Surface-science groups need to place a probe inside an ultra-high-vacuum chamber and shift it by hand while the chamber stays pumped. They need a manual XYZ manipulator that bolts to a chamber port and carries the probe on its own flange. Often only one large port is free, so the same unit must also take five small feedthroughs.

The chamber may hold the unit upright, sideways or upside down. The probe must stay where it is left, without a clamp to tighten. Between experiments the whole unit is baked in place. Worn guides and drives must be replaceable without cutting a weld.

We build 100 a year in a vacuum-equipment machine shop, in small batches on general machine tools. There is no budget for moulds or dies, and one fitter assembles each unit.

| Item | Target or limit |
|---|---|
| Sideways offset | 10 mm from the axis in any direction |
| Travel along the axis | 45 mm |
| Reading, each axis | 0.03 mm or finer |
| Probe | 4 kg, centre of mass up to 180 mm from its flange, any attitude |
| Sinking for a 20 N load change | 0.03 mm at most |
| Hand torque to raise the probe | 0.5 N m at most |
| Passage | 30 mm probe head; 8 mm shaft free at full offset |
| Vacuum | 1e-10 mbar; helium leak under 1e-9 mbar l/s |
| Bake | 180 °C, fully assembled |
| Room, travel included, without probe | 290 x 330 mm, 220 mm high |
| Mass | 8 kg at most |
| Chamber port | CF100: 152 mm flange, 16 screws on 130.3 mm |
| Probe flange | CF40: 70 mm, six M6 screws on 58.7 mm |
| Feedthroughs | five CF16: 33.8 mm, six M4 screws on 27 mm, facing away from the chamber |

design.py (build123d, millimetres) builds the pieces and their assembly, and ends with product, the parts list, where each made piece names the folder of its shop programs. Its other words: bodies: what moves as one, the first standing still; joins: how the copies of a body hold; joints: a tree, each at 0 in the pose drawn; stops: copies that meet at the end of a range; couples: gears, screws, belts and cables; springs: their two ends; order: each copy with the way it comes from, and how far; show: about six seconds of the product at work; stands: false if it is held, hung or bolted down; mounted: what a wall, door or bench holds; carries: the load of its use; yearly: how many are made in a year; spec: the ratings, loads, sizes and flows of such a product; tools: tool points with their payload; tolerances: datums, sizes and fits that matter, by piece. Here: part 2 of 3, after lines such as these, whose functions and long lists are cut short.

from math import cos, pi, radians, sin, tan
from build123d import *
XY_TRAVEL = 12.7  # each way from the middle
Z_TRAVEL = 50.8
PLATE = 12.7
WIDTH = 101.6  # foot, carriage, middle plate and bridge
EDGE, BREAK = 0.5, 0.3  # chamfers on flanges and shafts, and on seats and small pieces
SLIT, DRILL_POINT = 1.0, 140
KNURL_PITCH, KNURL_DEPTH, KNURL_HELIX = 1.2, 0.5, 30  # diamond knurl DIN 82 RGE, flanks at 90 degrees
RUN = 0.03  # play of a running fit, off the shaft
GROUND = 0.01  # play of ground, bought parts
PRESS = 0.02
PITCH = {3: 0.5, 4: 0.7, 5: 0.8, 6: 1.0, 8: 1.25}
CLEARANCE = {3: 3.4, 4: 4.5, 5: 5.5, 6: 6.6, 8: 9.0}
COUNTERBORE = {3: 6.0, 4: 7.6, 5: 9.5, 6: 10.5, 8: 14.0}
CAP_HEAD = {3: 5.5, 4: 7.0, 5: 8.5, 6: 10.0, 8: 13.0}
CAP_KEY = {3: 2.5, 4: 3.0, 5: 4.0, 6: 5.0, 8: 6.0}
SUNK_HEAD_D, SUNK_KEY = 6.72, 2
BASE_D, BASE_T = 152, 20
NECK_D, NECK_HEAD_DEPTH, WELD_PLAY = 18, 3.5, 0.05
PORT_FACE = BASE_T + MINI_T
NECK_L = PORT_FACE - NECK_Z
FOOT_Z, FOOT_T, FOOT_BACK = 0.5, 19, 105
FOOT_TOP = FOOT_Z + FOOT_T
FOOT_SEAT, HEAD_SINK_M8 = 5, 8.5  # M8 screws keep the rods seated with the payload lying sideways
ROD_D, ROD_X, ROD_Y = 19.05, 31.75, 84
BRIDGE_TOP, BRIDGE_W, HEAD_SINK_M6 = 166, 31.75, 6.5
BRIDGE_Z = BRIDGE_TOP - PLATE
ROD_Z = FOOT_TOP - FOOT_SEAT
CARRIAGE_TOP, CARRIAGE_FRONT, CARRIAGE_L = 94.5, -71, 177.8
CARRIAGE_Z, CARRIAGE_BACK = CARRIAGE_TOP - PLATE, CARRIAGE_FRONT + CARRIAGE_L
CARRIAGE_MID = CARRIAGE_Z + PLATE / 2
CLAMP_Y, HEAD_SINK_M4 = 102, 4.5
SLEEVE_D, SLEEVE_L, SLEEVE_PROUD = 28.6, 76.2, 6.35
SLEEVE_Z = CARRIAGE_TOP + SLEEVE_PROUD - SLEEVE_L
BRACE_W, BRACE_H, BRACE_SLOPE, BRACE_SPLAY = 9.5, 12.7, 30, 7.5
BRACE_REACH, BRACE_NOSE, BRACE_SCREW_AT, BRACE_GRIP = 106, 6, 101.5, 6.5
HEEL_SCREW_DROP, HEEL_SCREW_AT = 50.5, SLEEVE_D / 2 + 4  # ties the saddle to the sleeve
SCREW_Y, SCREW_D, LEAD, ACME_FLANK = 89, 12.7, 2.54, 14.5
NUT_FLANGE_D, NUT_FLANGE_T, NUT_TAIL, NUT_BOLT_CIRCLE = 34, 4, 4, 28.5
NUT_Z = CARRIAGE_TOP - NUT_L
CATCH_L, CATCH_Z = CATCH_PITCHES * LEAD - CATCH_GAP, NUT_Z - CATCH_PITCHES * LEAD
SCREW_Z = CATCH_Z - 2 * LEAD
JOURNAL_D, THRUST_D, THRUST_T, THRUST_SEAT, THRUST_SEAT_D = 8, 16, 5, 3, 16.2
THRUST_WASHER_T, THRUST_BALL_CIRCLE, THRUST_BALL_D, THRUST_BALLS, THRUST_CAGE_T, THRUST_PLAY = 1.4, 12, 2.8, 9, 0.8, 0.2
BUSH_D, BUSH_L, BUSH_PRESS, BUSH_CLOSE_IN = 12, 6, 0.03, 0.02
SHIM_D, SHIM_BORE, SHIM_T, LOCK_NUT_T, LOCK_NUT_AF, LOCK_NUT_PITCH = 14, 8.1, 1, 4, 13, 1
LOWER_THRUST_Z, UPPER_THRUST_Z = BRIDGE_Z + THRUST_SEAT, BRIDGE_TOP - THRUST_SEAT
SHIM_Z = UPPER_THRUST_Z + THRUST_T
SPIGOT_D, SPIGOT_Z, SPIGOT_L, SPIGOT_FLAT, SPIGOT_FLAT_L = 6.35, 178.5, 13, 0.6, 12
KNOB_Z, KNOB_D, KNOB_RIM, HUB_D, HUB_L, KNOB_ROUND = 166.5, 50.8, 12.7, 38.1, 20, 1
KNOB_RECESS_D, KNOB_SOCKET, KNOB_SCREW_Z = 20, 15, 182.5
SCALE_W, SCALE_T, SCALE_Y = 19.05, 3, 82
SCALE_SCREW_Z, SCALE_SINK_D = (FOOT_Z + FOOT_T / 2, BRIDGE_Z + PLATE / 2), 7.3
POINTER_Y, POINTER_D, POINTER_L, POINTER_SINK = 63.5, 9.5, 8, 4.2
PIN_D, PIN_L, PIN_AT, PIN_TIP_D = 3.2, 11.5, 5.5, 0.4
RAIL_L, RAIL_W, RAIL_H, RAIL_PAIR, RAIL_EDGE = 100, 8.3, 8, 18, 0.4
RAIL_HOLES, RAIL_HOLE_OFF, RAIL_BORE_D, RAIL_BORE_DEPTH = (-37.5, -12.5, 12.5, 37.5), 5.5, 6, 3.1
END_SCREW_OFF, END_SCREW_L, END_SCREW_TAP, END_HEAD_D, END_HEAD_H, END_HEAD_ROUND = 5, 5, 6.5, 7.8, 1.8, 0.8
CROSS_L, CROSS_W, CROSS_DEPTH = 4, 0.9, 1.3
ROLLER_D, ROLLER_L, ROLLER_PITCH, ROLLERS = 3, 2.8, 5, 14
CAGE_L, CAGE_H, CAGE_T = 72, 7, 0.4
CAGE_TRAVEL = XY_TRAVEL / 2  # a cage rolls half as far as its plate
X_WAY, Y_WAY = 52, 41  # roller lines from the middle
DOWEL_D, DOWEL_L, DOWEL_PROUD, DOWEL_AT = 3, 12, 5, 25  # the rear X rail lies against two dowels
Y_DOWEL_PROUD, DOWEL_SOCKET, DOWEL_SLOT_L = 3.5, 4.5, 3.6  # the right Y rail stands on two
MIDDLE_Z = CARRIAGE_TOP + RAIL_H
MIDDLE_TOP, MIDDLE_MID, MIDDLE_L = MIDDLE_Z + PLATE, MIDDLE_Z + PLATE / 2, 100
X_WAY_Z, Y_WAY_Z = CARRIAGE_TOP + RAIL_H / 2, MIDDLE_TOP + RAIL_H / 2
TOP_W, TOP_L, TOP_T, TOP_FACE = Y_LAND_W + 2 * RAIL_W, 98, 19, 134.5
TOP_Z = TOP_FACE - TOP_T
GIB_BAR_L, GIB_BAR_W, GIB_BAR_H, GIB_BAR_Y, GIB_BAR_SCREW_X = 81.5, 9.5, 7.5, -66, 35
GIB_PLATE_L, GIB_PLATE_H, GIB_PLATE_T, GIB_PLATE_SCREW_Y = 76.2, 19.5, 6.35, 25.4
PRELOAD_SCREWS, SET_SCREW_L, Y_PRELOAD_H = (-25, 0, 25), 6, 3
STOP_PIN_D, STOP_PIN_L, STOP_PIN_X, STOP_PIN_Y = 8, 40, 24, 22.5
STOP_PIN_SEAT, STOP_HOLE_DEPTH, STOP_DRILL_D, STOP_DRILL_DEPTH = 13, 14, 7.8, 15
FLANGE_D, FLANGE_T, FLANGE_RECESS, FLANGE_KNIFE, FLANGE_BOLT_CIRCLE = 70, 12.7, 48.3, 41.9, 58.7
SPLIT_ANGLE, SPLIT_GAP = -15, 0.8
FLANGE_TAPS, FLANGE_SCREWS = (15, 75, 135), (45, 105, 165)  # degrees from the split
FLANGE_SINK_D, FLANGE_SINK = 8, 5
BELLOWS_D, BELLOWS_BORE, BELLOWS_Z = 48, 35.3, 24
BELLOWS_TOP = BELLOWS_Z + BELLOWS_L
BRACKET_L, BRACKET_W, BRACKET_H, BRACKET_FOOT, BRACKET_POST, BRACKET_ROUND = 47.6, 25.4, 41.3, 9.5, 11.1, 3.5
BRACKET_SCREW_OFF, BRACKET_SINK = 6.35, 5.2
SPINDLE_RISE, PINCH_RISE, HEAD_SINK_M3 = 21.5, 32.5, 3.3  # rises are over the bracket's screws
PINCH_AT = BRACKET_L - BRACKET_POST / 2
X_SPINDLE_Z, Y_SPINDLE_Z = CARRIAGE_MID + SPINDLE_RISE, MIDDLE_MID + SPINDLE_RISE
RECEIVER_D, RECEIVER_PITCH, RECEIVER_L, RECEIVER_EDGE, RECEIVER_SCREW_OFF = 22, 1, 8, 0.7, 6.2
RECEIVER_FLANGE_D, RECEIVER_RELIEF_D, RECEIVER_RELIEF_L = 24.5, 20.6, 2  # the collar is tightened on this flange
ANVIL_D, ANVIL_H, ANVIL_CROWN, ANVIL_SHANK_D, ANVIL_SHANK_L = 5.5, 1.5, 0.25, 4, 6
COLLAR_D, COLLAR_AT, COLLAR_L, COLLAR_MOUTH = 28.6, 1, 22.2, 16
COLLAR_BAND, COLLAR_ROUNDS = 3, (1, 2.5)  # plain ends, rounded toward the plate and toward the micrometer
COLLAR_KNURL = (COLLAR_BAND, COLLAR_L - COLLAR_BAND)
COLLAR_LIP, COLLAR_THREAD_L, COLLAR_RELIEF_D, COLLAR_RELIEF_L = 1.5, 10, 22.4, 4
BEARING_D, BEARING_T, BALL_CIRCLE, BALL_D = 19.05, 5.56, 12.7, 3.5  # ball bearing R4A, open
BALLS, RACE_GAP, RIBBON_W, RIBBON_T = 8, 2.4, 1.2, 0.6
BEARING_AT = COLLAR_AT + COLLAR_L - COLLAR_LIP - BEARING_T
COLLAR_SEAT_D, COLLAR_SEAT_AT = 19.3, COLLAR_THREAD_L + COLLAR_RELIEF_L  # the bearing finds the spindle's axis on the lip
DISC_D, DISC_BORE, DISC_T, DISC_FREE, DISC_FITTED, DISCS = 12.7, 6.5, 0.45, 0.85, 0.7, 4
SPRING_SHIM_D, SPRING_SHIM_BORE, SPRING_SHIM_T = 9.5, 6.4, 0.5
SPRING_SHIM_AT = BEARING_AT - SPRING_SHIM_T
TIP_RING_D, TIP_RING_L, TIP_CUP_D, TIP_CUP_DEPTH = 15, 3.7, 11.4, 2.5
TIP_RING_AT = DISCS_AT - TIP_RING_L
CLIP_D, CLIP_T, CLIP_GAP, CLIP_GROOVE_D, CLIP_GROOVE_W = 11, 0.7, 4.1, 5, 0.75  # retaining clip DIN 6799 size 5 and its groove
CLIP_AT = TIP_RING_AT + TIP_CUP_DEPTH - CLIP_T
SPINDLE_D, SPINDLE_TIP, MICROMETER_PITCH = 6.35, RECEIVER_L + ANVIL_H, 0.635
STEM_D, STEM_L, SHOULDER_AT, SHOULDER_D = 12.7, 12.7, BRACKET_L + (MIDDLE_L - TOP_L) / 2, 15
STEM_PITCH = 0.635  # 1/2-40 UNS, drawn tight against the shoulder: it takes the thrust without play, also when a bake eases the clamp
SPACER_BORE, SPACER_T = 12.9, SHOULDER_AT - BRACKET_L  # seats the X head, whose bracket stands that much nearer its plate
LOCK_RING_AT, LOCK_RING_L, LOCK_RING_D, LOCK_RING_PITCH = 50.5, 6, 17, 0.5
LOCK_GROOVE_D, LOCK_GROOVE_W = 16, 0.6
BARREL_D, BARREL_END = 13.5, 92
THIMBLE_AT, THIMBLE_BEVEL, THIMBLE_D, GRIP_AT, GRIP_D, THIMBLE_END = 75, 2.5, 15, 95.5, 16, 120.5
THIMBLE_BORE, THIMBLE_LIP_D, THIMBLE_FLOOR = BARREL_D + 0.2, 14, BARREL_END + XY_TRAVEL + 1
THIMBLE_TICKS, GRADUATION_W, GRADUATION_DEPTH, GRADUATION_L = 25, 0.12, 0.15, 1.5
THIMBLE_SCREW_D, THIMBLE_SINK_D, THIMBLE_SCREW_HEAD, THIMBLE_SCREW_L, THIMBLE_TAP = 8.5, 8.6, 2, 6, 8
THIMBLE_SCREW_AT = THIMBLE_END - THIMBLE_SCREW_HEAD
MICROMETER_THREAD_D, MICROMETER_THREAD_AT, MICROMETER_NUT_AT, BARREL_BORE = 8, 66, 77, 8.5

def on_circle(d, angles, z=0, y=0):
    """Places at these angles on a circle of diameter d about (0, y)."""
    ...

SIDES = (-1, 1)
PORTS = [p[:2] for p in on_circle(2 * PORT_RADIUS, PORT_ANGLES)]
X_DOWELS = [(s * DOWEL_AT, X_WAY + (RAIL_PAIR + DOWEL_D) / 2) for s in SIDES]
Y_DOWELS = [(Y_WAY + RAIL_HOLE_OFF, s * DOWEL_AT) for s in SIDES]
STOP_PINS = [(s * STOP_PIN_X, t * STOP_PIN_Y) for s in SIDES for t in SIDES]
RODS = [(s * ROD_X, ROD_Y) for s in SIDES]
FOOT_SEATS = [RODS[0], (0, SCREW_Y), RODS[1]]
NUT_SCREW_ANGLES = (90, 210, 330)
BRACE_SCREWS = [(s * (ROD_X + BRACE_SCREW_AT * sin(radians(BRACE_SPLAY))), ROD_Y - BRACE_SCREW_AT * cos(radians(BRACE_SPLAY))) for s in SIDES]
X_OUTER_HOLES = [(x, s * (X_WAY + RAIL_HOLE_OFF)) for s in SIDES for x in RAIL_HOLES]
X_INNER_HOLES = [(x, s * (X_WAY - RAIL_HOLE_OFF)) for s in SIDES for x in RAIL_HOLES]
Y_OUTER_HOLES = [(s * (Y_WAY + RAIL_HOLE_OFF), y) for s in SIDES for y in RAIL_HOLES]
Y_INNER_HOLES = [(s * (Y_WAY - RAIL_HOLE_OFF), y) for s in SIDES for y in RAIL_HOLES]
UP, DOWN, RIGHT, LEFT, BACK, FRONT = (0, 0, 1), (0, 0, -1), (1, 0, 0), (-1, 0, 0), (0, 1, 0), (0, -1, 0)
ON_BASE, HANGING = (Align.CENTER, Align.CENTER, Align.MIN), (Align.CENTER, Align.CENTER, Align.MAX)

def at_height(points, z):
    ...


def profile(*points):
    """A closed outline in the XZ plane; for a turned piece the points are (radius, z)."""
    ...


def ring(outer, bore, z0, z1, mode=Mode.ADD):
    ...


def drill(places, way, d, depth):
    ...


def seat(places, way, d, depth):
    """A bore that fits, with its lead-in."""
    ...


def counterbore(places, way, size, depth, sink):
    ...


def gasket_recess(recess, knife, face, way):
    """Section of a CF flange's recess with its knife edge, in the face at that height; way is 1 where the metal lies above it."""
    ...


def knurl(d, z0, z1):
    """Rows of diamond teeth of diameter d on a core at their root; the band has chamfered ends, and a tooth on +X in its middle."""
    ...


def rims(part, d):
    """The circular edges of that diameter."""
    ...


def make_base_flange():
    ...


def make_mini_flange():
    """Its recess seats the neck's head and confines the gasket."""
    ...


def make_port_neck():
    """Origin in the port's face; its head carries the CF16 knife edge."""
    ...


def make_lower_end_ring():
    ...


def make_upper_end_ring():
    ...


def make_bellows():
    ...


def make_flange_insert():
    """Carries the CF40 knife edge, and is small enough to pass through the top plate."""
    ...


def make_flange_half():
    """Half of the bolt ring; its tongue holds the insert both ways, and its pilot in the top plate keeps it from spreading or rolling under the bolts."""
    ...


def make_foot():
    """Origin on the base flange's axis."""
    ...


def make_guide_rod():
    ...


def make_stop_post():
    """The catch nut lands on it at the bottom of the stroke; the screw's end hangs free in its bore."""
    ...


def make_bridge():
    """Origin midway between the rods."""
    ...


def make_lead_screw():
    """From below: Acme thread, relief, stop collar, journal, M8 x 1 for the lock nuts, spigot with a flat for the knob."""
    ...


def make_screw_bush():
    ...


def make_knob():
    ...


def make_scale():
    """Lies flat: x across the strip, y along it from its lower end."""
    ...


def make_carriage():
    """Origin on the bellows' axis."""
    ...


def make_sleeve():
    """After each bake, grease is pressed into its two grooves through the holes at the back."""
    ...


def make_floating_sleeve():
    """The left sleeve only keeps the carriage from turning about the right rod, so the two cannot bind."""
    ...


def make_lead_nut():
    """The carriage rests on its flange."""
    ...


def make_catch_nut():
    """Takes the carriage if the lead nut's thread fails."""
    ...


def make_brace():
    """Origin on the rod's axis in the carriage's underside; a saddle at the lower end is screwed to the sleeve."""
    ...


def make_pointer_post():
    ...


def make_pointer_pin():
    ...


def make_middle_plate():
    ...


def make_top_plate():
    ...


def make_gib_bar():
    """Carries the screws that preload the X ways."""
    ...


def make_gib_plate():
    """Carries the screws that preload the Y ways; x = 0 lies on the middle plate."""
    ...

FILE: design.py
# ---- Micrometer drives
def make_micrometer_bracket():
    """Origin on the seat, between the two screws; x points outward."""
    bottom, post = -BRACKET_FOOT / 2, BRACKET_L - BRACKET_POST
    top = bottom + BRACKET_H
    with BuildPart() as bracket:
        with BuildSketch(Plane.XZ) as side:
            Polygon((0, bottom), (BRACKET_L, bottom), (BRACKET_L, top), (post, top), (post, -bottom), (0, -bottom), align=None)
            fillet(side.vertices().sort_by_distance((post, -bottom))[0], BRACKET_ROUND)
        extrude(amount=BRACKET_W / 2, both=True)
        drill([(BRACKET_L, 0, SPINDLE_RISE)], LEFT, STEM_D, BRACKET_POST)  # 1/2-40 UNS through
        with Locations((PINCH_AT, 0, SPINDLE_RISE)):
            Box(BRACKET_POST, SLIT, top - SPINDLE_RISE, align=ON_BASE, mode=Mode.SUBTRACT)
        counterbore([(PINCH_AT, -BRACKET_W / 2, PINCH_RISE)], BACK, 3, BRACKET_W / 2, HEAD_SINK_M3)
        drill([(PINCH_AT, 0, PINCH_RISE)], BACK, 3, BRACKET_W / 2)  # M3 through
        drill([(0, s * BRACKET_SCREW_OFF, 0) for s in SIDES], RIGHT, CLEARANCE[5], BRACKET_L)
        # The head pockets run out through the underside
        with BuildSketch(Plane.YZ.offset(BRACKET_L)):
            with Locations(*[(s * BRACKET_SCREW_OFF, bottom) for s in SIDES]):
                SlotCenterToCenter(BRACKET_FOOT, COUNTERBORE[5], rotation=90)
        extrude(amount=-BRACKET_SINK, mode=Mode.SUBTRACT)
    return bracket.part


def make_stem_spacer():
    with BuildPart() as spacer:
        ring(SHOULDER_D, SPACER_BORE, 0, SPACER_T)
    return spacer.part


def make_receiver():
    """Flange, relief and M22 x 1 for the coupling collar; holds the anvil"""
    with BuildPart() as receiver:
        ring(RECEIVER_D, ANVIL_SHANK_D, COLLAR_AT + RECEIVER_RELIEF_L, RECEIVER_L)
        chamfer(rims(receiver, RECEIVER_D)[-1], RECEIVER_EDGE)
        ring(RECEIVER_RELIEF_D, ANVIL_SHANK_D, COLLAR_AT, COLLAR_AT + RECEIVER_RELIEF_L)
        ring(RECEIVER_FLANGE_D, ANVIL_SHANK_D, 0, COLLAR_AT)
        counterbore([(0, s * RECEIVER_SCREW_OFF, RECEIVER_L) for s in SIDES], DOWN, 3, RECEIVER_L, HEAD_SINK_M3)
    return receiver.part


def make_anvil():
    """Hardened dome on which the spindle's flat tip turns"""
    shank_r, rim = (ANVIL_SHANK_D + PRESS) / 2, (ANVIL_D / 2, ANVIL_H - ANVIL_CROWN)
    with BuildPart() as anvil:
        with BuildSketch(Plane.XZ):
            with BuildLine():
                Polyline((0, ANVIL_H), (0, -ANVIL_SHANK_L), (shank_r, -ANVIL_SHANK_L), (shank_r, 0), (ANVIL_D / 2, 0), rim)
                TangentArc((0, ANVIL_H), rim, tangent=(1, 0))
            make_face()
        revolve(axis=Axis.Z)
        chamfer(rims(anvil, 2 * shank_r)[0], BREAK)
    return anvil.part


def make_coupling_collar():
    """Knurled; screwed home on the receiver's flange, its lip presses the spindle on the anvil through bearing, disc springs, tip ring and clip."""
    core = COLLAR_D - 2 * KNURL_DEPTH
    with BuildPart() as collar:
        ring(core, COLLAR_MOUTH, 0, COLLAR_L)
        fillet(rims(collar, core)[0], COLLAR_ROUNDS[0])
        fillet(rims(collar, core)[-1], COLLAR_ROUNDS[1])
        drill([(0, 0, 0)], UP, RECEIVER_D, COLLAR_THREAD_L)  # M22 x 1
        drill([(0, 0, COLLAR_THREAD_L)], UP, COLLAR_RELIEF_D, COLLAR_RELIEF_L)
        seat([(0, 0, COLLAR_SEAT_AT)], UP, COLLAR_SEAT_D, COLLAR_L - COLLAR_LIP - COLLAR_SEAT_AT)
        knurl(COLLAR_D, *COLLAR_KNURL)
    return collar.part


def make_tip_ring():
    """Seats the disc springs; its cup keeps the clip in the spindle's groove"""
    with BuildPart() as tip_ring:
        ring(TIP_RING_D, DISC_BORE, 0, TIP_RING_L)
        chamfer(rims(tip_ring, TIP_RING_D), BREAK)
        drill([(0, 0, 0)], UP, TIP_CUP_D, TIP_CUP_DEPTH)
    return tip_ring.part


# ---- Bought units
def make_micrometer_sleeve():
    """Threaded stem, shoulder and graduated barrel with the nut; z as for the whole drive."""
    stem_end, turns = SHOULDER_AT - STEM_L, round(2 * XY_TRAVEL / MICROMETER_PITCH)
    with BuildPart() as sleeve:
        ring(STEM_D, SPINDLE_D + RUN, stem_end, SHOULDER_AT)
        ring(SHOULDER_D, SPINDLE_D + RUN, SHOULDER_AT, LOCK_RING_AT)
        ring(BARREL_D, MICROMETER_THREAD_D, LOCK_RING_AT, BARREL_END)
        drill([(0, 0, LOCK_RING_AT)], UP, BARREL_BORE, MICROMETER_NUT_AT - LOCK_RING_AT)
        # Index line with a tick at each turn and a long one at every fourth
        with BuildSketch(Plane((GRADUATION_DEPTH - BARREL_D / 2, 0, THIMBLE_AT), x_dir=UP, z_dir=LEFT)):
            Rectangle(2 * XY_TRAVEL, GRADUATION_W)
            with GridLocations(MICROMETER_PITCH, 0, turns + 1, 1):
                Rectangle(GRADUATION_W, GRADUATION_L)
            with GridLocations(4 * MICROMETER_PITCH, 0, turns // 4 + 1, 1):
                Rectangle(GRADUATION_W, 2 * GRADUATION_L)
        extrude(amount=2 * GRADUATION_DEPTH, mode=Mode.SUBTRACT)
    return sleeve.part


def make_micrometer_lock_ring():
    with BuildPart() as lock_ring:
        ring(LOCK_RING_D, BARREL_D, 0, LOCK_RING_L)
        chamfer(rims(lock_ring, LOCK_RING_D), EDGE)
        ring(LOCK_RING_D, LOCK_GROOVE_D, (LOCK_RING_L - LOCK_GROOVE_W) / 2, (LOCK_RING_L + LOCK_GROOVE_W) / 2, Mode.SUBTRACT)
    return lock_ring.part


def make_micrometer_spindle():
    """Spindle with its 40 tpi screw, and the thimble."""
    spindle_r = (SPINDLE_D - GROUND) / 2
    with BuildPart() as spindle:
        revolve(profile((0, SPINDLE_TIP), (spindle_r, SPINDLE_TIP), (spindle_r, MICROMETER_THREAD_AT),
                        (MICROMETER_THREAD_D / 2, MICROMETER_THREAD_AT), (MICROMETER_THREAD_D / 2, THIMBLE_FLOOR),
                        (THIMBLE_BORE / 2, THIMBLE_FLOOR), (THIMBLE_BORE / 2, THIMBLE_AT), (THIMBLE_LIP_D / 2, THIMBLE_AT),
                        (THIMBLE_D / 2, THIMBLE_AT + THIMBLE_BEVEL), (THIMBLE_D / 2, GRIP_AT), (GRIP_D / 2, GRIP_AT), (GRIP_D / 2, THIMBLE_END), (0, THIMBLE_END)), Axis.Z)
        ring(SPINDLE_D, CLIP_GROOVE_D, CLIP_AT, CLIP_AT + CLIP_GROOVE_W, Mode.SUBTRACT)
        drill([(0, 0, THIMBLE_END)], DOWN, THIMBLE_SINK_D, THIMBLE_SCREW_HEAD)
        drill([(0, 0, THIMBLE_SCREW_AT)], DOWN, 4, THIMBLE_TAP)
        # Ticks of 0.0254 run down the bevel to the index line
        floor = [(THIMBLE_LIP_D / 2 - GRADUATION_DEPTH / 2, THIMBLE_AT), (THIMBLE_D / 2 - GRADUATION_DEPTH, THIMBLE_AT + THIMBLE_BEVEL)]
        tick = extrude(profile(*floor, *[(GRIP_D / 2, z) for _, z in reversed(floor)]), GRADUATION_W / 2, both=True, mode=Mode.PRIVATE)
        with PolarLocations(0, THIMBLE_TICKS, start_angle=180):
            add(tick, mode=Mode.SUBTRACT)
    return spindle.part


def make_thimble_screw():
    with BuildPart() as screw:
        Cylinder(THIMBLE_SCREW_D / 2, THIMBLE_SCREW_HEAD, align=ON_BASE)
        Cylinder(2, THIMBLE_SCREW_L, align=HANGING)  # M4
    return screw.part


def make_disc_spring():
    """As fitted, about its middle plane; the bore's edge stands toward +z."""
    half = DISC_FITTED / 2
    with BuildPart() as disc:
        revolve(profile((DISC_BORE / 2, half), (DISC_BORE / 2, half - DISC_T), (DISC_D / 2, -half), (DISC_D / 2, DISC_T - half)), Axis.Z)
    return disc.part


def make_spindle_clip():
    """DIN 6799"""
    with BuildPart() as clip:
        with BuildSketch():
            Circle(CLIP_D / 2)
            Circle(CLIP_GROOVE_D / 2, mode=Mode.SUBTRACT)
            Rectangle(CLIP_D, CLIP_GAP, align=(Align.MIN, Align.CENTER), mode=Mode.SUBTRACT)
        extrude(amount=CLIP_T)
    return clip.part


def make_bearing_inner_ring():
    with BuildPart() as inner:
        ring(BALL_CIRCLE - RACE_GAP, SPINDLE_D, 0, BEARING_T)
        with Locations((0, 0, BEARING_T / 2)):
            Torus(BALL_CIRCLE / 2, BALL_D / 2 + GROUND, mode=Mode.SUBTRACT)
    return inner.part


def make_bearing_outer_ring():
    """With its balls and ribbon cage."""
    with BuildPart() as outer:
        ring(BEARING_D, BALL_CIRCLE + RACE_GAP, 0, BEARING_T)
        ring(BALL_CIRCLE + RIBBON_W, BALL_CIRCLE - RIBBON_W, (BEARING_T - RIBBON_T) / 2, (BEARING_T + RIBBON_T) / 2)
        with Locations(*on_circle(BALL_CIRCLE, range(0, 360, 360 // BALLS), BEARING_T / 2)):
            Sphere(BALL_D / 2)
    return outer.part


def make_thrust_bearing():
    """Housing washer with balls and cage."""
    with BuildPart() as bearing:
        ring(THRUST_D, JOURNAL_D + THRUST_PLAY, 0, THRUST_WASHER_T)
        ring(THRUST_D - 2 * THRUST_PLAY, JOURNAL_D + 2 * THRUST_PLAY, (THRUST_T - THRUST_CAGE_T) / 2, (THRUST_T + THRUST_CAGE_T) / 2)
        with Locations(*on_circle(THRUST_BALL_CIRCLE, range(0, 360, 360 // THRUST_BALLS), THRUST_T / 2)):
            Sphere(THRUST_BALL_D / 2)
    return bearing.part


def make_thrust_shaft_washer():
    with BuildPart() as washer:
        ring(THRUST_D - THRUST_PLAY, JOURNAL_D, THRUST_T - THRUST_WASHER_T, THRUST_T)
        with Locations((0, 0, THRUST_T / 2)):
            Torus(THRUST_BALL_CIRCLE / 2, THRUST_BALL_D / 2 + GROUND, mode=Mode.SUBTRACT)
    return washer.part


def make_rail():
    """Origin on the line of the rollers, which runs along x; the rail lies toward +y."""
    back, top = RAIL_PAIR / 2, RAIL_H / 2
    with BuildPart() as rail:
        with BuildSketch(Plane.YZ) as section:
            with Locations((back - RAIL_W / 2, 0)):
                Rectangle(RAIL_W, RAIL_H)
            chamfer(section.vertices(), RAIL_EDGE)
            Rectangle(ROLLER_D + GROUND, ROLLER_D + GROUND, rotation=45, mode=Mode.SUBTRACT)
        extrude(amount=RAIL_L / 2, both=True)
        holes = [(x, RAIL_HOLE_OFF, top) for x in RAIL_HOLES]
        drill(holes, DOWN, 4, RAIL_H)  # M4 through
        drill(holes, DOWN, RAIL_BORE_D, RAIL_BORE_DEPTH)
        for s in SIDES:
            drill([(s * RAIL_L / 2, END_SCREW_OFF, 0)], (-s, 0, 0), 3, END_SCREW_TAP)  # M3
    return rail.part


def make_datum_rail():
    """Sets Y square to X and takes the preload on two dowels; a slot for the second lets the plate grow in a bake"""
    with BuildPart() as rail:
        add(make_rail())
        with BuildSketch(Plane.XY.offset(-RAIL_H / 2)):
            with Locations((-DOWEL_AT, RAIL_HOLE_OFF)):
                Circle((DOWEL_D + GROUND) / 2)
            with Locations((DOWEL_AT, RAIL_HOLE_OFF)):
                SlotOverall(DOWEL_SLOT_L, DOWEL_D + GROUND)
        extrude(amount=DOWEL_SOCKET, mode=Mode.SUBTRACT)
    return rail.part


def make_roller_cage():
    """Each roller stands square to its neighbours"""
    with BuildPart() as cage:
        Box(CAGE_L, CAGE_T, CAGE_H)
        with Locations(*[Location(((k - (ROLLERS - 1) / 2) * ROLLER_PITCH, 0, 0), (45 if k % 2 else -45, 0, 0)) for k in range(ROLLERS)]):
            Cylinder(ROLLER_D / 2, ROLLER_L)
    return cage.part


def make_rail_end_screw():
    with BuildPart() as screw:
        Cylinder(END_HEAD_D / 2, END_HEAD_H, align=ON_BASE)
        fillet(rims(screw, END_HEAD_D)[-1], END_HEAD_ROUND)
        Cylinder(1.5, END_SCREW_L, align=HANGING)  # M3
        with BuildSketch(Plane.XY.offset(END_HEAD_H)):  # cross recess
            Rectangle(CROSS_L, CROSS_W)
            Rectangle(CROSS_W, CROSS_L)
        extrude(amount=-CROSS_DEPTH, mode=Mode.SUBTRACT)
    return screw.part


def hex_socket(top, key, depth):
    with BuildSketch(Plane.XY.offset(top), mode=Mode.PRIVATE) as hexagon:
        RegularPolygon(key / 2, 6, major_radius=False)
    extrude(hexagon.sketch, -depth, mode=Mode.SUBTRACT)


def make_cap_screw(size, length):
    """ISO 4762"""
    with BuildPart() as screw:
        revolve(profile((0, -length), (size / 2, -length), (size / 2, 0), (CAP_HEAD[size] / 2, 0), (CAP_HEAD[size] / 2, size), (0, size)), Axis.Z)
        chamfer([rims(screw, size)[0], rims(screw, CAP_HEAD[size])[-1]], size / 10)
        hex_socket(size, CAP_KEY[size], 0.55 * size)
    return screw.part


def make_set_screw(size, length):
    """ISO 4026"""
    with BuildPart() as screw:
        Cylinder(size / 2, length, align=HANGING)
        chamfer(rims(screw, size)[0], 0.12 * size)
        hex_socket(0, size / 2, 0.75 * size)
    return screw.part


def make_scale_screw(size=3, length=8):
    """ISO 10642"""
    with BuildPart() as screw:
        revolve(profile((0, -length), (size / 2, -length), (size / 2, (size - SUNK_HEAD_D) / 2), (SUNK_HEAD_D / 2, 0), (0, 0)), Axis.Z)
        hex_socket(0, SUNK_KEY, 0.4 * size)
    return screw.part


def make_lock_nut():
    """ISO 8675 M8 x 1"""
    with BuildPart() as nut:
        with BuildSketch():
            RegularPolygon(LOCK_NUT_AF / 2, 6, major_radius=False)
            Circle(JOURNAL_D / 2, mode=Mode.SUBTRACT)
        extrude(amount=LOCK_NUT_T)
    return nut.part


def make_dowel(d, length):
    """ISO 2338"""
    with BuildPart() as dowel:
        Cylinder(d / 2, length, align=ON_BASE)
        chamfer(rims(dowel, d), d / 10)
    return dowel.part


def make_shim():
    with BuildPart() as shim:
        ring(SHIM_D, SHIM_BORE, 0, SHIM_T)
    return shim.part


def make_spring_shim():
    with BuildPart() as shim:
        ring(SPRING_SHIM_D, SPRING_SHIM_BORE, 0, SPRING_SHIM_T)
    return shim.part


def facing(place, way):
    """Puts a piece's origin at the place, with its +z along way."""
    return Plane(place, z_dir=way).location


if __name__ == "__main__":
    mini_flange, port_neck, flange_half = make_mini_flange(), make_port_neck(), make_flange_half()
    guide_rod, brace, dowel, stop_pin = make_guide_rod(), make_brace(), make_dowel(DOWEL_D, DOWEL_L), make_dowel(STOP_PIN_D, STOP_PIN_L)
    thrust_bearing, thrust_washer, lock_nut = make_thrust_bearing(), make_thrust_shaft_washer(), make_lock_nut()
    rail, cage, end_screw, scale_screw = make_rail(), make_roller_cage(), make_rail_end_screw(), make_scale_screw()
    bracket, receiver, anvil, collar, tip_ring = make_micrometer_bracket(), make_receiver(), make_anvil(), make_coupling_collar(), make_tip_ring()
    barrel, lock_ring, spindle, thimble_screw = make_micrometer_sleeve(), make_micrometer_lock_ring(), make_micrometer_spindle(), make_thimble_screw()
    inner_ring, outer_ring, disc, clip = make_bearing_inner_ring(), make_bearing_outer_ring(), make_disc_spring(), make_spindle_clip()
    cap = {size: make_cap_screw(*size) for size in ((3, 10), (3, 20), (4, 8), (4, 14), (4, 18), (4, 20), (4, 22), (5, 14), (5, 50), (6, 16), (8, 20))}
    set_screw, spring_shim = make_set_screw(4, SET_SCREW_L), make_spring_shim()

    on_screw = Pos(0, SCREW_Y, 0)
    thrust_seats = [on_screw * facing((0, 0, LOWER_THRUST_Z), DOWN), on_screw * Pos(0, 0, UPPER_THRUST_Z)]
    struts = [Location((s * ROD_X, ROD_Y, 0), (0, 0, s * BRACE_SPLAY - 90)) for s in SIDES]
    pointer = Location((WIDTH / 2, POINTER_Y, CARRIAGE_MID), (0, 90, 0))
    # Front and rear way of X, left and right way of Y; the inner rail is the outer one turned over
    ways = [Location((0, s * X_WAY, X_WAY_Z), (0, 0, 90 - 90 * s)) for s in SIDES]
    ways += [Location((s * Y_WAY, 0, Y_WAY_Z), (0, 0, -90 * s)) for s in SIDES]
    rails = ways + [way * Rot(180, 0, 0) for way in ways]
    # The X drive, then the Y drive
    brackets = [Pos(WIDTH / 2, 0, CARRIAGE_MID), Rot(0, 0, -90) * Pos(MIDDLE_L / 2, 0, MIDDLE_MID)]
    drives = [Location((WIDTH / 2, 0, X_SPINDLE_Z), (0, 90, 0)), Rot(0, 0, -90) * Location((TOP_L / 2, 0, Y_SPINDLE_Z), (0, 90, 0))]
    halves = [Location((0, 0, TOP_FACE), (0, 0, SPLIT_ANGLE + turn)) for turn in (0, 180)]

    assembly = Compound(children=[
        Location() * make_base_flange(),  # Base flange-1
        Pos(0, 0, FOOT_Z) * make_foot(),  # Foot-1
        *[Pos(x, y, BASE_T) * mini_flange for x, y in PORTS],  # Mini flange
        *[Pos(x, y, PORT_FACE) * port_neck for x, y in PORTS],  # Port neck
        facing((0, 0, BELLOWS_Z), DOWN) * make_lower_end_ring(),  # Lower end ring-1
        Pos(0, 0, BELLOWS_Z) * make_bellows(),  # Bellows-1
        Pos(0, 0, BELLOWS_TOP) * make_upper_end_ring(),  # Upper end ring-1
        Pos(0, 0, TOP_FACE) * make_flange_insert(),  # Flange insert-1
        *[half * flange_half for half in halves],  # Flange half
        *[half * Pos(p) * cap[4, 14] for half in halves for p in on_circle(FLANGE_BOLT_CIRCLE, FLANGE_SCREWS, FLANGE_T - FLANGE_SINK)],  # Flange screw

        *[Pos(x, y, ROD_Z) * guide_rod for x, y in RODS],  # Guide rod
        *[facing((x, y, FOOT_Z + HEAD_SINK_M8), DOWN) * cap[8, 20] for x, y in FOOT_SEATS],  # Foot screw
        *[Pos(x, y, BRIDGE_TOP - HEAD_SINK_M6) * cap[6, 16] for x, y in RODS],  # Rod screw
        on_screw * Pos(0, 0, FOOT_TOP) * make_stop_post(),  # Stop post-1
        Pos(0, ROD_Y, BRIDGE_Z) * make_bridge(),  # Bridge-1
        on_screw * Pos(0, 0, BRIDGE_Z + (PLATE - BUSH_L) / 2) * make_screw_bush(),  # Screw bush-1
        on_screw * Pos(0, 0, SCREW_Z) * make_lead_screw(),  # Lead screw-1
        *[place * thrust_bearing for place in thrust_seats],  # Thrust bearing
        *[place * thrust_washer for place in thrust_seats],  # Thrust shaft washer
        on_screw * Pos(0, 0, SHIM_Z) * make_shim(),  # Shim-1
        *[on_screw * Pos(0, 0, SHIM_Z + SHIM_T + k * LOCK_NUT_T) * lock_nut for k in range(2)],  # Lock nut
        on_screw * Pos(0, 0, KNOB_Z) * make_knob(),  # Knob-1
        on_screw * facing((0, SPIGOT_D / 2 - SPIGOT_FLAT + SET_SCREW_L, KNOB_SCREW_Z), BACK) * set_screw,  # Knob set screw-1
        Plane((WIDTH / 2, SCALE_Y, FOOT_Z), x_dir=BACK, z_dir=RIGHT).location * make_scale(),  # Scale-1
        *[facing((WIDTH / 2 + SCALE_T - (SCALE_SINK_D - SUNK_HEAD_D) / 2, SCALE_Y, z), RIGHT) * scale_screw for z in SCALE_SCREW_Z],  # Scale screw

        Pos(0, 0, CARRIAGE_Z) * make_carriage(),  # Carriage-1
        struts[0] * Pos(0, 0, SLEEVE_Z) * make_floating_sleeve(),  # Floating sleeve-1
        struts[1] * Pos(0, 0, SLEEVE_Z) * make_sleeve(),  # Sleeve-1
        *[facing((s * (WIDTH / 2 - HEAD_SINK_M4), CLAMP_Y, CARRIAGE_MID), (s, 0, 0)) * cap[4, 22] for s in SIDES],  # Sleeve clamp screw
        on_screw * Pos(0, 0, NUT_Z) * make_lead_nut(),  # Lead nut-1
        on_screw * Pos(0, 0, CATCH_Z) * make_catch_nut(),  # Catch nut-1
        *[on_screw * facing(p, DOWN) * cap[3, 10] for p in on_circle(NUT_BOLT_CIRCLE, NUT_SCREW_ANGLES, NUT_Z + NUT_TAIL)],  # Nut flange screw
        *[strut * Pos(0, 0, CARRIAGE_Z) * brace for strut in struts],  # Brace
        *[strut * facing((HEEL_SCREW_AT, 0, CARRIAGE_Z - HEEL_SCREW_DROP), RIGHT) * cap[4, 8] for strut in struts],  # Brace heel screw
        *[facing((x, y, CARRIAGE_Z - BRACE_GRIP), DOWN) * cap[4, 18] for x, y in BRACE_SCREWS],  # Brace screw
        pointer * make_pointer_post(),  # Pointer post-1
        pointer * facing((0, POINTER_D / 2, PIN_AT), BACK) * make_pointer_pin(),  # Pointer pin-1
        pointer * Pos(0, 0, POINTER_L - POINTER_SINK) * cap[3, 10],  # Pointer screw-1

        Pos(0, 0, MIDDLE_Z) * make_middle_plate(),  # Middle plate-1
        Pos(0, 0, TOP_Z) * make_top_plate(),  # Top plate-1
        *[place * rail for place in rails if place is not ways[-1]],  # Rail
        ways[-1] * make_datum_rail(),  # Datum rail-1
        *[Pos(p) * dowel for p in at_height(X_DOWELS, CARRIAGE_TOP + DOWEL_PROUD - DOWEL_L) + at_height(Y_DOWELS, MIDDLE_TOP + Y_DOWEL_PROUD - DOWEL_L)],  # Rail dowel
        *[facing(p, DOWN) * stop_pin for p in at_height(STOP_PINS, TOP_Z + STOP_PIN_SEAT)],  # Stop pin
        *[way * cage for way in ways],  # Roller cage
        *[place * facing((s * RAIL_L / 2, END_SCREW_OFF, 0), (s, 0, 0)) * end_screw for place in rails for s in SIDES],  # Rail end screw
        *[facing(p, DOWN) * cap[4, 20] for p in at_height(X_OUTER_HOLES, CARRIAGE_Z) + at_height(Y_OUTER_HOLES, MIDDLE_Z)],  # Outer rail screw
        *[Pos(p) * cap[4, 14] for p in at_height(X_INNER_HOLES, MIDDLE_TOP - HEAD_SINK_M4) + at_height(Y_INNER_HOLES, TOP_FACE - HEAD_SINK_M4)],  # Inner rail screw
        Pos(0, GIB_BAR_Y, CARRIAGE_TOP) * make_gib_bar(),  # Gib bar-1
        *[Pos(s * GIB_BAR_SCREW_X, GIB_BAR_Y, CARRIAGE_TOP + GIB_BAR_H - HEAD_SINK_M4) * cap[4, 14] for s in SIDES],  # Gib bar screw
        *[ways[0] * facing((x, RAIL_PAIR / 2 + SET_SCREW_L, 0), BACK) * set_screw for x in PRELOAD_SCREWS],  # X preload screw
        Pos(-WIDTH / 2, 0, MIDDLE_Z) * make_gib_plate(),  # Gib plate-1
        *[facing((-WIDTH / 2 - GIB_PLATE_T, s * GIB_PLATE_SCREW_Y, MIDDLE_MID), LEFT) * cap[5, 14] for s in SIDES],  # Gib plate screw
        *[ways[2] * facing((x, RAIL_PAIR / 2 + SET_SCREW_L, Y_PRELOAD_H - RAIL_H / 2), BACK) * set_screw for x in PRELOAD_SCREWS],  # Y preload screw

        *[place * bracket for place in brackets],  # Micrometer bracket
        *[place * facing((BRACKET_L - BRACKET_SINK, s * BRACKET_SCREW_OFF, 0), RIGHT) * cap[5, 50] for place in brackets for s in SIDES],  # Bracket screw
        *[place * facing((PINCH_AT, HEAD_SINK_M3 - BRACKET_W / 2, PINCH_RISE), FRONT) * cap[3, 20] for place in brackets],  # Stem clamp screw
        *[drive * receiver for drive in drives],  # Receiver
        *[drive * Pos(0, s * RECEIVER_SCREW_OFF, RECEIVER_L - HEAD_SINK_M3) * cap[3, 10] for drive in drives for s in SIDES],  # Receiver screw
        *[drive * Pos(0, 0, RECEIVER_L) * anvil for drive in drives],  # Anvil
        *[drive * Pos(0, 0, COLLAR_AT) * collar for drive in drives],  # Coupling collar

        *[drive * Pos(0, 0, BEARING_AT) * outer_ring for drive in drives],  # Bearing outer ring
        *[drive * Pos(0, 0, BEARING_AT) * inner_ring for drive in drives],  # Bearing inner ring
        *[drive * Pos(0, 0, TIP_RING_AT) * tip_ring for drive in drives],  # Tip ring
        *[drive * facing((0, 0, SPRING_SHIM_AT - (k + 0.5) * DISC_FITTED), DOWN if k % 2 else UP) * disc for drive in drives for k in range(DISCS)],  # Disc spring
        *[drive * Pos(0, 0, SPRING_SHIM_AT) * spring_shim for drive in drives],  # Spring shim
        *[drive * Pos(0, 0, CLIP_AT) * clip for drive in drives],  # Spindle clip
        drives[0] * Pos(0, 0, BRACKET_L) * make_stem_spacer(),  # Stem spacer-1
        *[drive * barrel for drive in drives],  # Micrometer sleeve
        *[drive * Pos(0, 0, LOCK_RING_AT) * lock_ring for drive in drives],  # Micrometer lock ring
        *[drive * spindle for drive in drives],  # Micrometer spindle
        *[drive * Pos(0, 0, THIMBLE_SCREW_AT) * thimble_screw for drive in drives],  # Thimble screw
    ])


# ---- Product
def each(piece, first, last=None):
    """Names of copies: each("Rail", 4) are 1 to 4, each("Rail", 5, 6) are 5 and 6."""
    return [f"{piece}-{k}" for k in (range(first, last + 1) if last else range(1, first + 1))]


def made(name, material, finish, **more):
    return {name: {"folder": name.lower().replace(" ", "_"), "material": material, "finish": finish, **more}}


def bought(name, sold_as, finish="stainless steel", **more):
    return {name: {"bought": sold_as, "finish": finish, **more}}


def thread(male, d, pitch, start, end):
    return {"male": male, "d": d, "pitch": pitch, "from": start, "to": end}


def fit(at, size, position=None, ra=1.6):
    return {"at": at, "size": size, "ra": ra, **({"position": position} if position else {})}


def level(at, place=0.02):
    return {"at": at, "place": place}


def knife_calls(recess, knife, face, way):
    """Height and finish of a knife edge's tip, and the floor behind it. The sealing flank is cut in the same pass as the tip."""
    *_, (_, tip_z), (root_r, floor_z), _ = gasket_recess(recess, knife, face, way)
    return [{**level((0, knife / 2, tip_z)), "ra": 0.8}, level((0, root_r - BREAK, floor_z), 0.05)]


def put(copies, way=None, travel=None, **more):
    step = {"put": [copies] if isinstance(copies, str) else copies, **more}
    return {**step, "from": way, "travel": travel} if way else step


def micrometer(k):
    return [f"{piece}-{k}" for piece in ("Micrometer sleeve", "Micrometer lock ring", "Micrometer spindle", "Thimble screw")]


def disc_springs(k):
    return each("Disc spring", DISCS * (k - 1) + 1, DISCS * k)


def bracket_copies(k):
    return [f"Micrometer bracket-{k}", f"Stem clamp screw-{k}", *each("Bracket screw", 2 * k - 1, 2 * k), *micrometer(k)[:2]]


def coupling_copies(k):
    return [f"Receiver-{k}", *each("Receiver screw", 2 * k - 1, 2 * k), f"Anvil-{k}", f"Coupling collar-{k}", f"Bearing outer ring-{k}"]


def spindle_copies(k):
    return [*micrometer(k)[2:], f"Tip ring-{k}", f"Spindle clip-{k}", *disc_springs(k), f"Spring shim-{k}", f"Bearing inner ring-{k}"]


def cage_slide(name, on, at, axis):
    return {"name": name, "type": "slide", "on": on, "moves": name, "at": at, "axis": axis, "range": [-CAGE_TRAVEL, CAGE_TRAVEL]}


def xy_move(x, y):
    """Thimbles and cages with the flange at these shares of its X and Y travel."""
    return {"x thimble": x * XY_TURN, "y thimble": y * XY_TURN, **dict.fromkeys(X_CAGES, x * CAGE_TRAVEL), **dict.fromkeys(Y_CAGES, y * CAGE_TRAVEL)}


def drive_steps(k, outward, clamp_side, spacers=()):
    inward, slid_back = (tuple(length * v for v in outward) for length in (-1, XY_TRAVEL))
    collar, bearing = f"Coupling collar-{k}", [f"Bearing outer ring-{k}", f"Bearing inner ring-{k}"]
    stack = [f"Spring shim-{k}", *disc_springs(k), f"Tip ring-{k}"]
    return [
        {"group": f"receiver {k}", "steps": [put(f"Receiver-{k}"), put(f"Anvil-{k}", outward, 10)]},
        put(f"@receiver {k}", outward, 30),
        put(each("Receiver screw", 2 * k - 1, 2 * k), outward, 20),
        {"group": f"micrometer drive {k}", "steps": [
            put(f"Micrometer bracket-{k}"),
            *[put(spacer, outward, 10) for spacer in spacers],
            # The head is tightened on its shoulder with 4 N m and locked by the clamp screw; then its friction sleeve is turned to bring the index line up
            put(micrometer(k), outward, 45),
            put(f"Stem clamp screw-{k}", clamp_side, 28),
            *[put(copies, inward, 30) for copies in (collar, bearing, *stack)],
            put(f"Spindle clip-{k}", UP, 20, aside=dict.fromkeys([collar, *bearing, *stack], slid_back))]},
        # The collar is screwed home on anti-seize with 1.5 N m as the drive goes on
        put(f"@micrometer drive {k}", outward, 30),
        put(each("Bracket screw", 2 * k - 1, 2 * k), outward, 60),
    ]


ALUMINIUM, VACUUM_STEEL, FREE_STAINLESS, HARD_STAINLESS, BRONZE = "aluminium 6061-T6", "stainless steel 304L", "stainless steel 303", "stainless steel 440C", "bronze CuSn12"
BELLOWS_STEEL, SPRING_STAINLESS = "stainless steel 316L", "stainless spring steel 301"
GENERAL = "ISO 2768-fH"
DARK, STEEL, DULL_STEEL = "#2e2338 anodised", "stainless steel", "#9a9894 stainless steel"
MICROMETER = "micrometer head 25.4 x 0.0254, 40 tpi lead screw, lock ring, friction sleeve, threaded stem 1/2-40, spindle tip grooved to order for a clip, bakeable to 200 C"
COUPLING_BEARING = "ball bearing R4A open 6.35 x 19.05 x 5.56, stainless"
THRUST_BEARING = "ball thrust bearing F8-16M 8 x 16 x 5, stainless"
WAY_SET = "crossed-roller guide set, size 3 x 100, 14 rollers a cage, stainless, one rail ordered with dowel hole and slot"
RAIL_THREADS = [thread(False, 4, PITCH[4], (x, RAIL_HOLE_OFF, -RAIL_H / 2), (x, RAIL_HOLE_OFF, RAIL_H / 2 - RAIL_BORE_DEPTH)) for x in RAIL_HOLES]
RAIL_THREADS += [thread(False, 3, PITCH[3], (s * RAIL_L / 2, END_SCREW_OFF, 0), (s * (RAIL_L / 2 - END_SCREW_TAP), END_SCREW_OFF, 0)) for s in SIDES]
LOCKING_SET_SCREW = "ISO4026 M4x6 with a thread lock patch for 230 C"
SCREWS = {
    "Flange screw": "ISO4762 M4x14", "Rod screw": "ISO4762 M6x16", "Foot screw": "ISO4762 M8x20", "Scale screw": "ISO10642 M3x8",
    "Lock nut": "ISO4035 M8x1",
    "Knob set screw": "ISO4026 M4x6", "Sleeve clamp screw": "ISO4762 M4x22", "Nut flange screw": "ISO4762 M3x10",
    "Brace screw": "ISO4762 M4x18", "Pointer screw": "ISO4762 M3x10", "Outer rail screw": "ISO4762 M4x20", "Inner rail screw": "ISO4762 M4x14",
    "Gib bar screw": "ISO4762 M4x14", "Gib plate screw": "ISO4762 M5x14", "X preload screw": LOCKING_SET_SCREW, "Y preload screw": LOCKING_SET_SCREW,
    "Bracket screw": "ISO4762 M5x50", "Stem clamp screw": "ISO4762 M3x20", "Receiver screw": "ISO4762 M3x10",
    "Brace heel screw": "ISO4762 M4x8", "Rail dowel": "ISO2338 3x12", "Stop pin": "ISO2338 8x40",
}
IN_VACUUM = ["Base flange-1", *each("Mini flange", 5), *each("Port neck", 5), "Lower end ring-1", "Upper end ring-1", "Bellows-1", "Flange insert-1"]
SLEEVES, SLEEVE_SKIN = ["Floating sleeve-1", "Sleeve-1"], ((SLEEVE_D - PRESS) / 2, 0, SLEEVE_L / 2)
NECK_SKIN, JOURNAL_SKIN, ROD_END_R = ((NECK_D - WELD_PLAY) / 2, 0, -NECK_L / 2), ((JOURNAL_D - RUN) / 2, 0, UPPER_THRUST_Z - SCREW_Z), ROD_D / 2 - 2
Z_TURN, XY_TURN = 360 * Z_TRAVEL / LEAD, 360 * XY_TRAVEL / MICROMETER_PITCH
X_CAGES, Y_CAGES = ["front cage", "rear cage"], ["left cage", "right cage"]

product = {
    "name": "UHV XYZ manipulator",
    "yearly": 100,
    "pieces": {
        **made("Base flange", VACUUM_STEEL, STEEL),
        **made("Foot", VACUUM_STEEL, STEEL),
        **made("Mini flange", VACUUM_STEEL, STEEL),
        **made("Port neck", VACUUM_STEEL, STEEL),
        **made("Lower end ring", BELLOWS_STEEL, STEEL),
        **made("Upper end ring", BELLOWS_STEEL, STEEL),
        **made("Bellows", BELLOWS_STEEL, STEEL),
        **made("Flange insert", VACUUM_STEEL, STEEL),
        **made("Flange half", "stainless steel 304", STEEL),
        **made("Guide rod", HARD_STAINLESS, STEEL),
        **made("Stop post", ALUMINIUM, DARK),
        **made("Bridge", ALUMINIUM, DARK),
        **made("Screw bush", BRONZE, "bronze"),
        **made("Lead screw", "stainless steel 17-4PH", DULL_STEEL),  # bar as sold, H1150: the spigot bears a full hand against a stop
        **made("Knob", ALUMINIUM, DARK),
        **made("Scale", "stainless steel 430", STEEL),  # grows as the guide rods do in a bake
        **made("Carriage", ALUMINIUM, "#463f54 anodised"),
        **made("Sleeve", BRONZE, "#dfa88a bronze"),
        **made("Floating sleeve", BRONZE, "#dfa88a bronze"),
        **made("Lead nut", "bronze CuAl10", "#e0c673 bronze"),
        **made("Catch nut", "bronze CuAl10", "#e0c673 bronze"),
        **made("Brace", ALUMINIUM, DARK),
        **made("Pointer post", FREE_STAINLESS, STEEL),
        **made("Pointer pin", FREE_STAINLESS, STEEL),
        **made("Middle plate", ALUMINIUM, DARK),
        **made("Top plate", ALUMINIUM, DARK),
        **made("Gib bar", ALUMINIUM, DARK),
        **made("Gib plate", ALUMINIUM, DARK),
        **made("Micrometer bracket", ALUMINIUM, DARK,
               threads=[thread(False, STEM_D, STEM_PITCH, (BRACKET_L, 0, SPINDLE_RISE), (BRACKET_L - BRACKET_POST, 0, SPINDLE_RISE))]),
        **made("Stem spacer", "stainless steel 304", STEEL),
        **made("Receiver", FREE_STAINLESS, STEEL, threads=[thread(True, RECEIVER_D, RECEIVER_PITCH, (0, 0, COLLAR_AT + RECEIVER_RELIEF_L), (0, 0, RECEIVER_L))]),
        **made("Anvil", HARD_STAINLESS, STEEL),
        **made("Coupling collar", FREE_STAINLESS, STEEL, threads=[thread(False, RECEIVER_D, RECEIVER_PITCH, (0, 0, 0), (0, 0, COLLAR_THREAD_L))]),
        **made("Tip ring", FREE_STAINLESS, STEEL),
        **bought("Micrometer sleeve", MICROMETER, material=HARD_STAINLESS,
                 threads=[thread(False, MICROMETER_THREAD_D, MICROMETER_PITCH, (0, 0, MICROMETER_NUT_AT), (0, 0, BARREL_END)),
                          thread(True, STEM_D, STEM_PITCH, (0, 0, SHOULDER_AT - STEM_L), (0, 0, SHOULDER_AT)),
                          thread(True, BARREL_D, LOCK_RING_PITCH, (0, 0, LOCK_RING_AT), (0, 0, LOCK_RING_AT + LOCK_RING_L))]),
        **bought("Micrometer spindle", MICROMETER, material=HARD_STAINLESS,
                 threads=[thread(True, MICROMETER_THREAD_D, MICROMETER_PITCH, (0, 0, MICROMETER_THREAD_AT), (0, 0, THIMBLE_FLOOR)),
                          thread(False, 4, PITCH[4], (0, 0, THIMBLE_SCREW_AT), (0, 0, THIMBLE_SCREW_AT - THIMBLE_TAP))]),
        **bought("Micrometer lock ring", MICROMETER, "blackened steel", material=HARD_STAINLESS,
                 threads=[thread(False, BARREL_D, LOCK_RING_PITCH, (0, 0, 0), (0, 0, LOCK_RING_L))]),
        **bought("Thimble screw", MICROMETER, "blackened steel", material=HARD_STAINLESS, threads=[thread(True, 4, PITCH[4], (0, 0, 0), (0, 0, -THIMBLE_SCREW_L))]),
        **bought("Bearing outer ring", COUPLING_BEARING, material=HARD_STAINLESS),
        **bought("Bearing inner ring", COUPLING_BEARING, material=HARD_STAINLESS),
        **bought("Disc spring", f"disc spring {DISC_D} x {DISC_BORE} x {DISC_T}, free height {DISC_FREE}, stainless", material=SPRING_STAINLESS, flexible=True),
        **bought("Spring shim", f"arbor shim {SPRING_SHIM_BORE} x {SPRING_SHIM_D}, picked from a set of 0.1 to 1 in steps of 0.05", material="stainless steel 304"),
        **bought("Spindle clip", "DIN6799 5", material=SPRING_STAINLESS, flexible=True),
        **bought("Thrust bearing", THRUST_BEARING, material=HARD_STAINLESS),
        **bought("Thrust shaft washer", THRUST_BEARING, material=HARD_STAINLESS),
        **bought("Shim", "shim washer DIN 988 8 x 14 x 1", material="stainless steel 304"),
        **bought("Rail", WAY_SET, material=HARD_STAINLESS, threads=RAIL_THREADS),
        **bought("Datum rail", WAY_SET, material=HARD_STAINLESS, threads=RAIL_THREADS),
        **bought("Roller cage", WAY_SET, material=HARD_STAINLESS),
        **bought("Rail end screw", "end stop screw M3 for crossed-roller guide size 3", material="stainless steel 304",
                 threads=[thread(True, 3, PITCH[3], (0, 0, 0), (0, 0, -END_SCREW_L))]),
        **{name: {"bought": size, "finish": DULL_STEEL, "material": "stainless steel 304"} for name, size in SCREWS.items()},
    },
    "bodies": {
        "frame": ["Base flange-1"],
        "lead screw": ["Lead screw-1", *each("Thrust shaft washer", 2), "Shim-1", *each("Lock nut", 2), "Knob-1", "Knob set screw-1"],
        "carriage": ["Carriage-1", *SLEEVES, *each("Sleeve clamp screw", 2), "Lead nut-1", "Catch nut-1", *each("Nut flange screw", 3), *each("Brace", 2),
                     *each("Brace screw", 2), *each("Brace heel screw", 2), *each("Rail dowel", 2), "Stem spacer-1",
                     "Pointer post-1", "Pointer pin-1", "Pointer screw-1", *each("Rail", 2), *each("Rail end screw", 4), *each("Outer rail screw", 8),
                     "Gib bar-1", *each("Gib bar screw", 2), *each("X preload screw", 3), *bracket_copies(1)],
        "x stage": ["Middle plate-1", *each("Rail", 3, 5), "Datum rail-1", *each("Rail dowel", 3, 4),
                    *each("Rail end screw", 5, 12), *each("Inner rail screw", 8), *each("Outer rail screw", 9, 16),
                    "Gib plate-1", *each("Gib plate screw", 2), *each("Y preload screw", 3), *coupling_copies(1), *bracket_copies(2)],
        "y stage": ["Top plate-1", *each("Rail", 6, 7), *each("Rail end screw", 13, 16), *each("Inner rail screw", 9, 16), *each("Flange half", 2),
                    *each("Flange screw", 6), "Flange insert-1", "Upper end ring-1", *each("Stop pin", 4), *coupling_copies(2)],
        "x spindle": spindle_copies(1),
        "y spindle": spindle_copies(2),
        **{name: [copy] for name, copy in zip(X_CAGES + Y_CAGES, each("Roller cage", 4))},
    },
    "joins": [
        # TIG under argon: the foot from above and below in turn, necks and end rings from the vacuum side
        ["Foot-1", "Base flange-1", "weld"],
        *[[flange, "Base flange-1", "weld"] for flange in each("Mini flange", 5)],  # two tacks outside, against turning
        *[[neck, "Base flange-1", "weld"] for neck in each("Port neck", 5)],
        ["Lower end ring-1", "Base flange-1", "weld"],
        ["Upper end ring-1", "Flange insert-1", "weld"],
        ["Bellows-1", "Lower end ring-1", "weld"],  # laser edge weld of the last diaphragm to the ring's lip
        ["Screw bush-1", "Bridge-1", "press"],
        ["Pointer pin-1", "Pointer post-1", "press"],
        *[[pin, "Carriage-1", "press"] for pin in each("Rail dowel", 2)],
        *[[pin, "Middle plate-1", "press"] for pin in each("Rail dowel", 3, 4)],
        *[[pin, "Top plate-1", "press"] for pin in each("Stop pin", 4)],
        *[[f"Anvil-{k}", f"Receiver-{k}", "press"] for k in (1, 2)],
        *[[f"Spindle clip-{k}", f"Micrometer spindle-{k}", "snap"] for k in (1, 2)],
        *[[sleeve, "Carriage-1", "clamp"] for sleeve in SLEEVES],
        *[[f"Micrometer sleeve-{k}", f"Micrometer bracket-{k}", "clamp"] for k in (1, 2)],
    ],
